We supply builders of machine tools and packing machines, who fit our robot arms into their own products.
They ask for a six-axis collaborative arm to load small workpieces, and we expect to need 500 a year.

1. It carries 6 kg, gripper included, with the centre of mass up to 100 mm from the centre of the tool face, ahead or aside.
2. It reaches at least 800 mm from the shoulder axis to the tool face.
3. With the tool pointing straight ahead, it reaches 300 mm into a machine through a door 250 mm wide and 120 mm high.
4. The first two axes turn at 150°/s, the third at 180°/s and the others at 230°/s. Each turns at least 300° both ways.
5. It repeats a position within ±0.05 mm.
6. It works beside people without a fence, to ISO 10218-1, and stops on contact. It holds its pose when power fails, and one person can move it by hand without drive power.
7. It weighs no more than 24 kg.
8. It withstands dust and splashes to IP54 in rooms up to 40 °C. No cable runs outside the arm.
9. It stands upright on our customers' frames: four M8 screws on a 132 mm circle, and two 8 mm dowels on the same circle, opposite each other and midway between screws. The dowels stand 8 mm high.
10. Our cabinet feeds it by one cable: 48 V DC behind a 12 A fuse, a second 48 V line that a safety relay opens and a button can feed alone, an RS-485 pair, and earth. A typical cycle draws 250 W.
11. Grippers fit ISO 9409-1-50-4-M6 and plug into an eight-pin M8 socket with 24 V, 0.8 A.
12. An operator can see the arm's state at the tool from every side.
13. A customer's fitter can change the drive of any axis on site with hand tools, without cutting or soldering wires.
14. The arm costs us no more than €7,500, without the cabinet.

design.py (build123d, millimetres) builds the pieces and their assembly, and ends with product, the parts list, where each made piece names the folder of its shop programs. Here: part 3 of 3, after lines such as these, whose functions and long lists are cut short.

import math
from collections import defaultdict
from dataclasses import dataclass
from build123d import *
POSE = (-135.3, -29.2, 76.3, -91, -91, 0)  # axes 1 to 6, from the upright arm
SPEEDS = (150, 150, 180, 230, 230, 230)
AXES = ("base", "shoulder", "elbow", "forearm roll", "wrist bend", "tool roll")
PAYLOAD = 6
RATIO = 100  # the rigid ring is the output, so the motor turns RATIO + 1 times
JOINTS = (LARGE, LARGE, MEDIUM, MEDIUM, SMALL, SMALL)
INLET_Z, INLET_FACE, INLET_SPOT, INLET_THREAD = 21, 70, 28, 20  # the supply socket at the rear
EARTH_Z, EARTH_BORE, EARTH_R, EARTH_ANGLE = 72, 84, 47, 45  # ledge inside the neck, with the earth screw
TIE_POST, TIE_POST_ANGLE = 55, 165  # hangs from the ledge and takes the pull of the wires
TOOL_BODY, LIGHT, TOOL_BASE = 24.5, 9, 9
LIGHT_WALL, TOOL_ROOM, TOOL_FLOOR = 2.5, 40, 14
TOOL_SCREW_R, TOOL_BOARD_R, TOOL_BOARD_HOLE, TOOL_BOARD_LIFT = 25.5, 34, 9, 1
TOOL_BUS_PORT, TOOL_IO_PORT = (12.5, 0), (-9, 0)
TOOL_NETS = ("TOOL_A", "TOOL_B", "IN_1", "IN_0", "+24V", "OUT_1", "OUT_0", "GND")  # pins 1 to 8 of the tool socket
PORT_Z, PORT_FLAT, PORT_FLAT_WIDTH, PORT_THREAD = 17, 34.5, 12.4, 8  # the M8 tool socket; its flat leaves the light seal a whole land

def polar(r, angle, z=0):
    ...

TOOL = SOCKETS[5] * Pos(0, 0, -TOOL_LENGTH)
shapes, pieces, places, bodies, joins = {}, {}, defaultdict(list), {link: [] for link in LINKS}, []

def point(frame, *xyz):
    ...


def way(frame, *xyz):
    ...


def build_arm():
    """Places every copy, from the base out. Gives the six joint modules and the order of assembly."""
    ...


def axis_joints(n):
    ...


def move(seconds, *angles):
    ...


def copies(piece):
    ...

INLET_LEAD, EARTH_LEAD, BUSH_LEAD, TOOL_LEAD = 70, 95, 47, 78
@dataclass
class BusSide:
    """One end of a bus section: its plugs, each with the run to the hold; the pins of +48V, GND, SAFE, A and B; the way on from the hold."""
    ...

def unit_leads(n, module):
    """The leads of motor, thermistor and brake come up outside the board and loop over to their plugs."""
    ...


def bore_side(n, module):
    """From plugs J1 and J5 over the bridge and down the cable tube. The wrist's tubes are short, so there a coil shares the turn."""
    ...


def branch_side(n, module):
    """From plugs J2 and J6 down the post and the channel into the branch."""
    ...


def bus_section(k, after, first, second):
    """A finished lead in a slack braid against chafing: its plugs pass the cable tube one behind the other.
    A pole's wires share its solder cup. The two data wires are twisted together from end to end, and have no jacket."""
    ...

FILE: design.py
def harnesses(modules):
    tail = INLET_FACE - 12
    socket = {"on": "Supply socket-1", "by": "solder", "at": [0, tail, INLET_Z], "out": [0, -1, 0],
              "pins": {str(pin): point(Pos(0, tail, INLET_Z) * Rot(90, 0, 0), *polar(4.5, 60 * pin)) for pin in range(1, 7)}}
    inlet = BusSide({"socket": (socket, [INLET_LEAD])},
                    {"tie": f"Tie post M3x{TIE_POST}-1", "at": point(Pos(), *polar(EARTH_R - 5, TIE_POST_ANGLE, INLET_Z + 4)),
                     "along": way(Pos(), *polar(1, TIE_POST_ANGLE + 90))},
                    [[-15, -15, INLET_Z + 12], [0, 0, EARTH_Z]], [("socket", pin) for pin in (1, 2, 6, 3, 4)])
    plug = {"board": "Tool board-1", "ref": "J1", "after": "Cable bush-1"}
    tool = BusSide({"plug": (plug, [BUSH_LEAD, point(TOOL, TOOL_BUS_PORT[0] / 2, 0, TOOL_FLOOR + 2.5)])},
                   {"by": "Cable bush-1", "at": point(TOOL, 0, 0, TOOL_BODY + LIGHT - TOOL_BOARD_LIFT - 1), "along": way(TOOL, 0, 0, 1), "after": "Cable bush-1"},
                   [], [pin and ("plug", pin) for pin in (1, 2, None, 3, 4)])
    bore, branch = ([side(n, module) for n, module in enumerate(modules)] for side in (bore_side, branch_side))
    chain = [("@base joint", inlet, bore[0]), ("@shoulder joint", branch[0], bore[1]), ("@elbow joint", branch[1], branch[2]),
             ("@forearm roll joint", bore[2], branch[3]), ("@wrist bend joint", bore[3], branch[4]),
             ("@tool roll joint", bore[4], branch[5]), ("@tool head", bore[5], tool)]
    bus = [bus_section(k, *section) for k, section in enumerate(chain)]
    bus[0]["ends"]["earth"] = {"on": "Base-1", "by": "ring M4", "at": point(Pos(), *polar(EARTH_R, EARTH_ANGLE, EARTH_Z)),
                               "out": way(Pos(), *polar(-1, EARTH_ANGLE)), "row": [0, 0, -1], "after": "Socket screw M4x8-1"}
    bus[0]["runs"].append(["near_socket", EARTH_LEAD, [12, 25, 40], "earth"])
    bus[0]["wires"].append(["PE", "near_socket.5", "earth.1", "AWG16 PTFE green-yellow"])
    lead_end = 4.5 - PORT_FLAT
    colours = ("white", "brown", "green", "yellow", "grey", "pink", "blue", "red")
    tool_leads = {"name": "Tool leads", "after": "Tool socket-1",
                  "ends": {"socket": {"on": "Tool socket-1", "by": "lead", "at": point(TOOL, lead_end, 0, PORT_Z), "out": way(TOOL, 1, 0, 0),
                                      "pins": {str(pin): point(TOOL * Pos(lead_end, 0, PORT_Z) * Rot(0, 90, 0), *polar(1.5 * (pin < 8), 360 * pin / 7))
                                               for pin in range(1, 9)}},
                           "board": {"board": "Tool board-1", "ref": "J2", "fitted_in_place": True}},
                  "runs": [["socket", TOOL_LEAD, *(point(TOOL, *polar(r, a, PORT_Z)) for r, a in ((17, 180), (14, 120), (12, 60), (2, 0))), "board"]],
                  "wires": [[net, f"socket.{pin}", f"board.{pin}", f"AWG26 PTFE {colour}", 0.9 if net in ("+24V", "GND") else 0.1]
                            for pin, (net, colour) in enumerate(zip(TOOL_NETS, colours), 1)]}
    return [leads for n, module in enumerate(modules) for leads in unit_leads(n, module)] + bus + [tool_leads]


if __name__ == "__main__":
    modules, order = build_arm()
    assembly = Compound(children=[
        *copies("Base"),  # Base
        *copies("Base gasket"),  # Base gasket
        *copies("Base cover"),  # Base cover
        *copies("Large housing"),  # Large housing
        *copies("Large rear plate"),  # Large rear plate
        *copies("Large motor shaft"),  # Large motor shaft
        *copies("Large adapter plate"),  # Large adapter plate
        *copies("Large output flange"),  # Large output flange
        *copies("Large cable tube"),  # Large cable tube
        *copies("Large heat bridge"),  # Large heat bridge
        *copies("Large drive board"),  # Large drive board
        *copies("Large cable liner"),  # Large cable liner
        *copies("Large cable bridge"),  # Large cable bridge
        *copies("Medium housing"),  # Medium housing
        *copies("Medium rear plate"),  # Medium rear plate
        *copies("Medium motor shaft"),  # Medium motor shaft
        *copies("Medium adapter plate"),  # Medium adapter plate
        *copies("Medium output flange"),  # Medium output flange
        *copies("Medium cable tube"),  # Medium cable tube
        *copies("Medium heat bridge"),  # Medium heat bridge
        *copies("Medium drive board"),  # Medium drive board
        *copies("Medium cable liner"),  # Medium cable liner
        *copies("Medium cable bridge"),  # Medium cable bridge
        *copies("Small housing"),  # Small housing
        *copies("Small rear plate"),  # Small rear plate
        *copies("Small motor shaft"),  # Small motor shaft
        *copies("Small adapter plate"),  # Small adapter plate
        *copies("Small output flange"),  # Small output flange
        *copies("Small cable tube"),  # Small cable tube
        *copies("Small drive board"),  # Small drive board

        *copies("Small cable liner"),  # Small cable liner
        *copies("Small cable bridge"),  # Small cable bridge
        *copies("Upper tube"),  # Upper tube
        *copies("Upper tube end"),  # Upper tube end
        *copies("Forearm tube"),  # Forearm tube
        *copies("Forearm tube end"),  # Forearm tube end
        *copies("Tool base"),  # Tool base
        *copies("Tool board"),  # Tool board
        *copies("Light ring"),  # Light ring
        *copies("Light seal"),  # Light seal
        *copies("Tool flange"),  # Tool flange
        *copies("Large cap gasket"),  # Large cap gasket
        *copies("Large cap"),  # Large cap
        *copies("Large cover ring"),  # Large cover ring
        *copies("Large seam ring"),  # Large seam ring
        *copies("Medium cap gasket"),  # Medium cap gasket
        *copies("Medium cap"),  # Medium cap
        *copies("Medium cover ring"),  # Medium cover ring
        *copies("Medium seam ring"),  # Medium seam ring
        *copies("Small cap gasket"),  # Small cap gasket
        *copies("Small cap"),  # Small cap
        *copies("Small cover ring"),  # Small cover ring
        *copies("Small seam ring"),  # Small seam ring
        *copies("Large band"),  # Large band
        *copies("Medium band"),  # Medium band
        *copies("Small band"),  # Small band
        *copies("Supply socket"),  # Supply socket
        *copies("Lock washer"),  # Lock washer
        *copies("Socket screw M4x8"),  # Socket screw M4x8
        *copies("Tie post M3x55"),  # Tie post M3x55
        *copies("Countersunk screw M3x8"),  # Countersunk screw M3x8
        *copies("O-ring 20x1"),  # O-ring 20x1
        *copies("Dowel pin"),  # Dowel pin
        *copies("Large stator"),  # Large stator
        *copies("Large end winding"),  # Large end winding
        *copies("Socket screw M4x12"),  # Socket screw M4x12
        *copies("Large wave washer"),  # Large wave washer
        *copies("Large rotor"),  # Large rotor
        *copies("Large shaft circlip"),  # Large shaft circlip
        *copies("Large bore circlip"),  # Large bore circlip
        *copies("Large encoder shim"),  # Large encoder shim
        *copies("Bearing 6808 inner ring"),  # Bearing 6808 inner ring
        *copies("Bearing 6808 outer ring"),  # Bearing 6808 outer ring
        *copies("Bearing 6804 inner ring"),  # Bearing 6804 inner ring
        *copies("Bearing 6804 outer ring"),  # Bearing 6804 outer ring
        *copies("Large motor seal"),  # Large motor seal
        *copies("O-ring 94x1"),  # O-ring 94x1
        *copies("Large flexspline"),  # Large flexspline
        *copies("Large crossed roller ring"),  # Large crossed roller ring
        *copies("Large rigid ring"),  # Large rigid ring
        *copies("Large wave generator"),  # Large wave generator
        *copies("Socket screw M4x35"),  # Socket screw M4x35
        *copies("Large output seal"),  # Large output seal
        *copies("O-ring 66x1"),  # O-ring 66x1
        *copies("Socket screw M4x10"),  # Socket screw M4x10
        *copies("Large brake body"),  # Large brake body
        *copies("Large brake disc"),  # Large brake disc
        *copies("Socket screw M3x18"),  # Socket screw M3x18
        *copies("Large motor encoder ring"),  # Large motor encoder ring
        *copies("Large output encoder ring"),  # Large output encoder ring
        *copies("Set screw"),  # Set screw
        *copies("Gap pad"),  # Gap pad
        *copies("Board pillar M3x18"),  # Board pillar M3x18
        *copies("Bridge spacer M3x22"),  # Bridge spacer M3x22
        *copies("Socket screw M3x6"),  # Socket screw M3x6
        *copies("Medium stator"),  # Medium stator
        *copies("Medium end winding"),  # Medium end winding
        *copies("Socket screw M3x10"),  # Socket screw M3x10
        *copies("Medium wave washer"),  # Medium wave washer
        *copies("Medium rotor"),  # Medium rotor
        *copies("Medium shaft circlip"),  # Medium shaft circlip
        *copies("Medium bore circlip"),  # Medium bore circlip
        *copies("Medium encoder shim"),  # Medium encoder shim
        *copies("Bearing 6806 inner ring"),  # Bearing 6806 inner ring
        *copies("Bearing 6806 outer ring"),  # Bearing 6806 outer ring
        *copies("Bearing 6702 inner ring"),  # Bearing 6702 inner ring
        *copies("Bearing 6702 outer ring"),  # Bearing 6702 outer ring
        *copies("Medium motor seal"),  # Medium motor seal
        *copies("O-ring 76x1"),  # O-ring 76x1
        *copies("Medium flexspline"),  # Medium flexspline
        *copies("Medium crossed roller ring"),  # Medium crossed roller ring
        *copies("Medium rigid ring"),  # Medium rigid ring
        *copies("Medium wave generator"),  # Medium wave generator
        *copies("Socket screw M3x30"),  # Socket screw M3x30
        *copies("Medium output seal"),  # Medium output seal
        *copies("O-ring 53x1"),  # O-ring 53x1
        *copies("Medium brake body"),  # Medium brake body
        *copies("Medium brake disc"),  # Medium brake disc
        *copies("Medium motor encoder ring"),  # Medium motor encoder ring
        *copies("Medium output encoder ring"),  # Medium output encoder ring
        *copies("Small stator"),  # Small stator
        *copies("Small end winding"),  # Small end winding
        *copies("Small wave washer"),  # Small wave washer
        *copies("Small rotor"),  # Small rotor
        *copies("Small shaft circlip"),  # Small shaft circlip
        *copies("Small bore circlip"),  # Small bore circlip
        *copies("Small encoder shim"),  # Small encoder shim
        *copies("Bearing 6704 inner ring"),  # Bearing 6704 inner ring
        *copies("Bearing 6704 outer ring"),  # Bearing 6704 outer ring
        *copies("Bearing 6705 inner ring"),  # Bearing 6705 inner ring
        *copies("Bearing 6705 outer ring"),  # Bearing 6705 outer ring
        *copies("Bearing 6701 inner ring"),  # Bearing 6701 inner ring
        *copies("Bearing 6701 outer ring"),  # Bearing 6701 outer ring
        *copies("Small motor seal"),  # Small motor seal
        *copies("O-ring 56x1"),  # O-ring 56x1
        *copies("Small flexspline"),  # Small flexspline
        *copies("Small crossed roller ring"),  # Small crossed roller ring
        *copies("Small rigid ring"),  # Small rigid ring
        *copies("Small wave generator"),  # Small wave generator
        *copies("Socket screw M3x25"),  # Socket screw M3x25
        *copies("Small output seal"),  # Small output seal
        *copies("O-ring 37x1"),  # O-ring 37x1
        *copies("Small brake body"),  # Small brake body
        *copies("Small brake disc"),  # Small brake disc
        *copies("Socket screw M2x18"),  # Socket screw M2x18
        *copies("Small motor encoder ring"),  # Small motor encoder ring
        *copies("Small output encoder ring"),  # Small output encoder ring
        *copies("Board pillar M2.5x18"),  # Board pillar M2.5x18
        *copies("Bridge spacer M2.5x20"),  # Bridge spacer M2.5x20
        *copies("Socket screw M2.5x6"),  # Socket screw M2.5x6
        *copies("Spring pin"),  # Spring pin
        *copies("Board washer"),  # Board washer
        *copies("Socket screw M2.5x8"),  # Socket screw M2.5x8
        *copies("Flange pin"),  # Flange pin
        *copies("Cable bush"),  # Cable bush
        *copies("Tool socket"),  # Tool socket
        *copies("Socket screw M3x20"),  # Socket screw M3x20
        *copies("O-ring 8x1"),  # O-ring 8x1
        *copies("Socket screw M3x8"),  # Socket screw M3x8
        *copies("Cap post M3x42"),  # Cap post M3x42
        *copies("Compression limiter"),  # Compression limiter
        *copies("Bonded seal ring"),  # Bonded seal ring
        *copies("Bonded seal lip"),  # Bonded seal lip
        *copies("Button screw M3x8"),  # Button screw M3x8
        *copies("Cap post M3x50"),  # Cap post M3x50
    ])

    product = {
        "name": "Six-axis collaborative robot arm, 6 kg",
        "yearly": 500,
        "pieces": pieces,
        "bodies": bodies,
        "joins": joins,
        "joints": [joint for n in range(6) for joint in axis_joints(n)],
        # Joints 1 and 2 stand on their outputs, so their rotors run the other way.
        "couples": [{"follows": f"{axis} rotor", "drive": axis, "ratio": (RATIO + 1) * (-1 if n < 2 else 1),
                     "between": [module["cam"], module["flexspline" if n < 2 else "rigid_ring"]], "unit": True}
                    for n, (axis, module) in enumerate(zip(AXES, modules))],
        # The reducers set these ratings; at 65% efficiency they take 89, 78 and 85% of the motors' rated torque.
        "drives": [{"joint": axis, "by": [module["stator"], module["rotor"]], "rated": j.rated, "peak": j.peak, "speed": speed, "brake": True}
                   for axis, module, j, speed in zip(AXES, modules, JOINTS, SPEEDS)],
        "tools": [{"on": "Tool flange-1", "at": point(TOOL, 0, 0, 0), "payload_kg": PAYLOAD}],
        # Rails: +48V at the supply socket, from board to board: 5 A typical, 12 A without end and 30 A for a second. Two AWG20 a pole (or one AWG16) and XT30 plugs
        #   (15 A, 30 A peak) carry it as far as axis 5, behind the cabinet's slow 12 A fuse; F1 (3.5 A) of each wrist board guards the thinner rest.
        #   SAFE, a regulated 48 V (0.85 A, fused at 1 A) through the cabinet's safety relay, is the only feed of the brakes and the 12 V gate supplies.
        #   Each drive board makes 5 V and 3.3 V from either rail, through diodes; the tool board makes 24 V (1 A) and 3.3 V.
        # Motors: each on the three-phase bridge of its own board, by its leads to J3 (MR30: 15 A, 30 A peak), with its thermistor on J7:
        #   10, 8 and 3 A without end, and 15, 12 and 8 A for the tenths of a second of a start or stop.
        # Brakes: each on SAFE through the fuse F2, by its leads to J4, and lifted only while both Q7 (drive processor U1) and Q8 (monitor U10) conduct.
        #   Once lifted, they are held at half voltage, 1.5 W.
        # Encoders: the head U6 under each board reads the motor ring for U1, and U7 on top the output ring for U10, without a cable.
        #   Both processors and the cabinet store the count of whole turns; the brakes hold it true while the arm is off.
        # Bus: a twisted RS-485 pair in all seven sections. J1 and J5 take the wires from the bore, J2 and J6 those from the branch.
        #   The tool board ends it with 120 ohms, and carries the tool socket and the lamps.
        # Stop button, on the pendant: the drives ramp down, and the timed safety relay opens SAFE, which kills the gates and drops the brakes whatever
        #   the processors or the motors' back-EMF do. A contactor opens +48V as the second channel; the braking resistor stays on the arm's side of it.
        # Release button, on the cabinet: with +48V off it feeds SAFE alone while it is held, and the chosen joint lifts its brake to be moved by hand.
        "harnesses": harnesses(modules),
        "order": order,
        "show": [move(1, -50, 20, 95, 0, -65, -90), move(0.5, -50, 36, 104, 0, -40, -90), move(0.5, -50, 20, 95, 0, -65, -90),
                 move(0.8, 0, 5, 80, -90, -30, -180), move(0.8, 60, 30, 85, 0, -65, -180),
                 {**move(1.6, 60, 35, 89, 0, -56, 180), "steady": True}, move(2, *POSE)],
        "carries": [{"on": ["Tool flange-1"], "newtons": round(PAYLOAD * 9.81)}],
        "spec": {"grams": 20000, "volts": 48, "watts": 250, "ip": 54, "mates": [["Tool flange-1", "PCD 50"], ["Base-1", "PCD 132"]]},
        "stands": False,
        "mounted": ["Base-1"],
    }
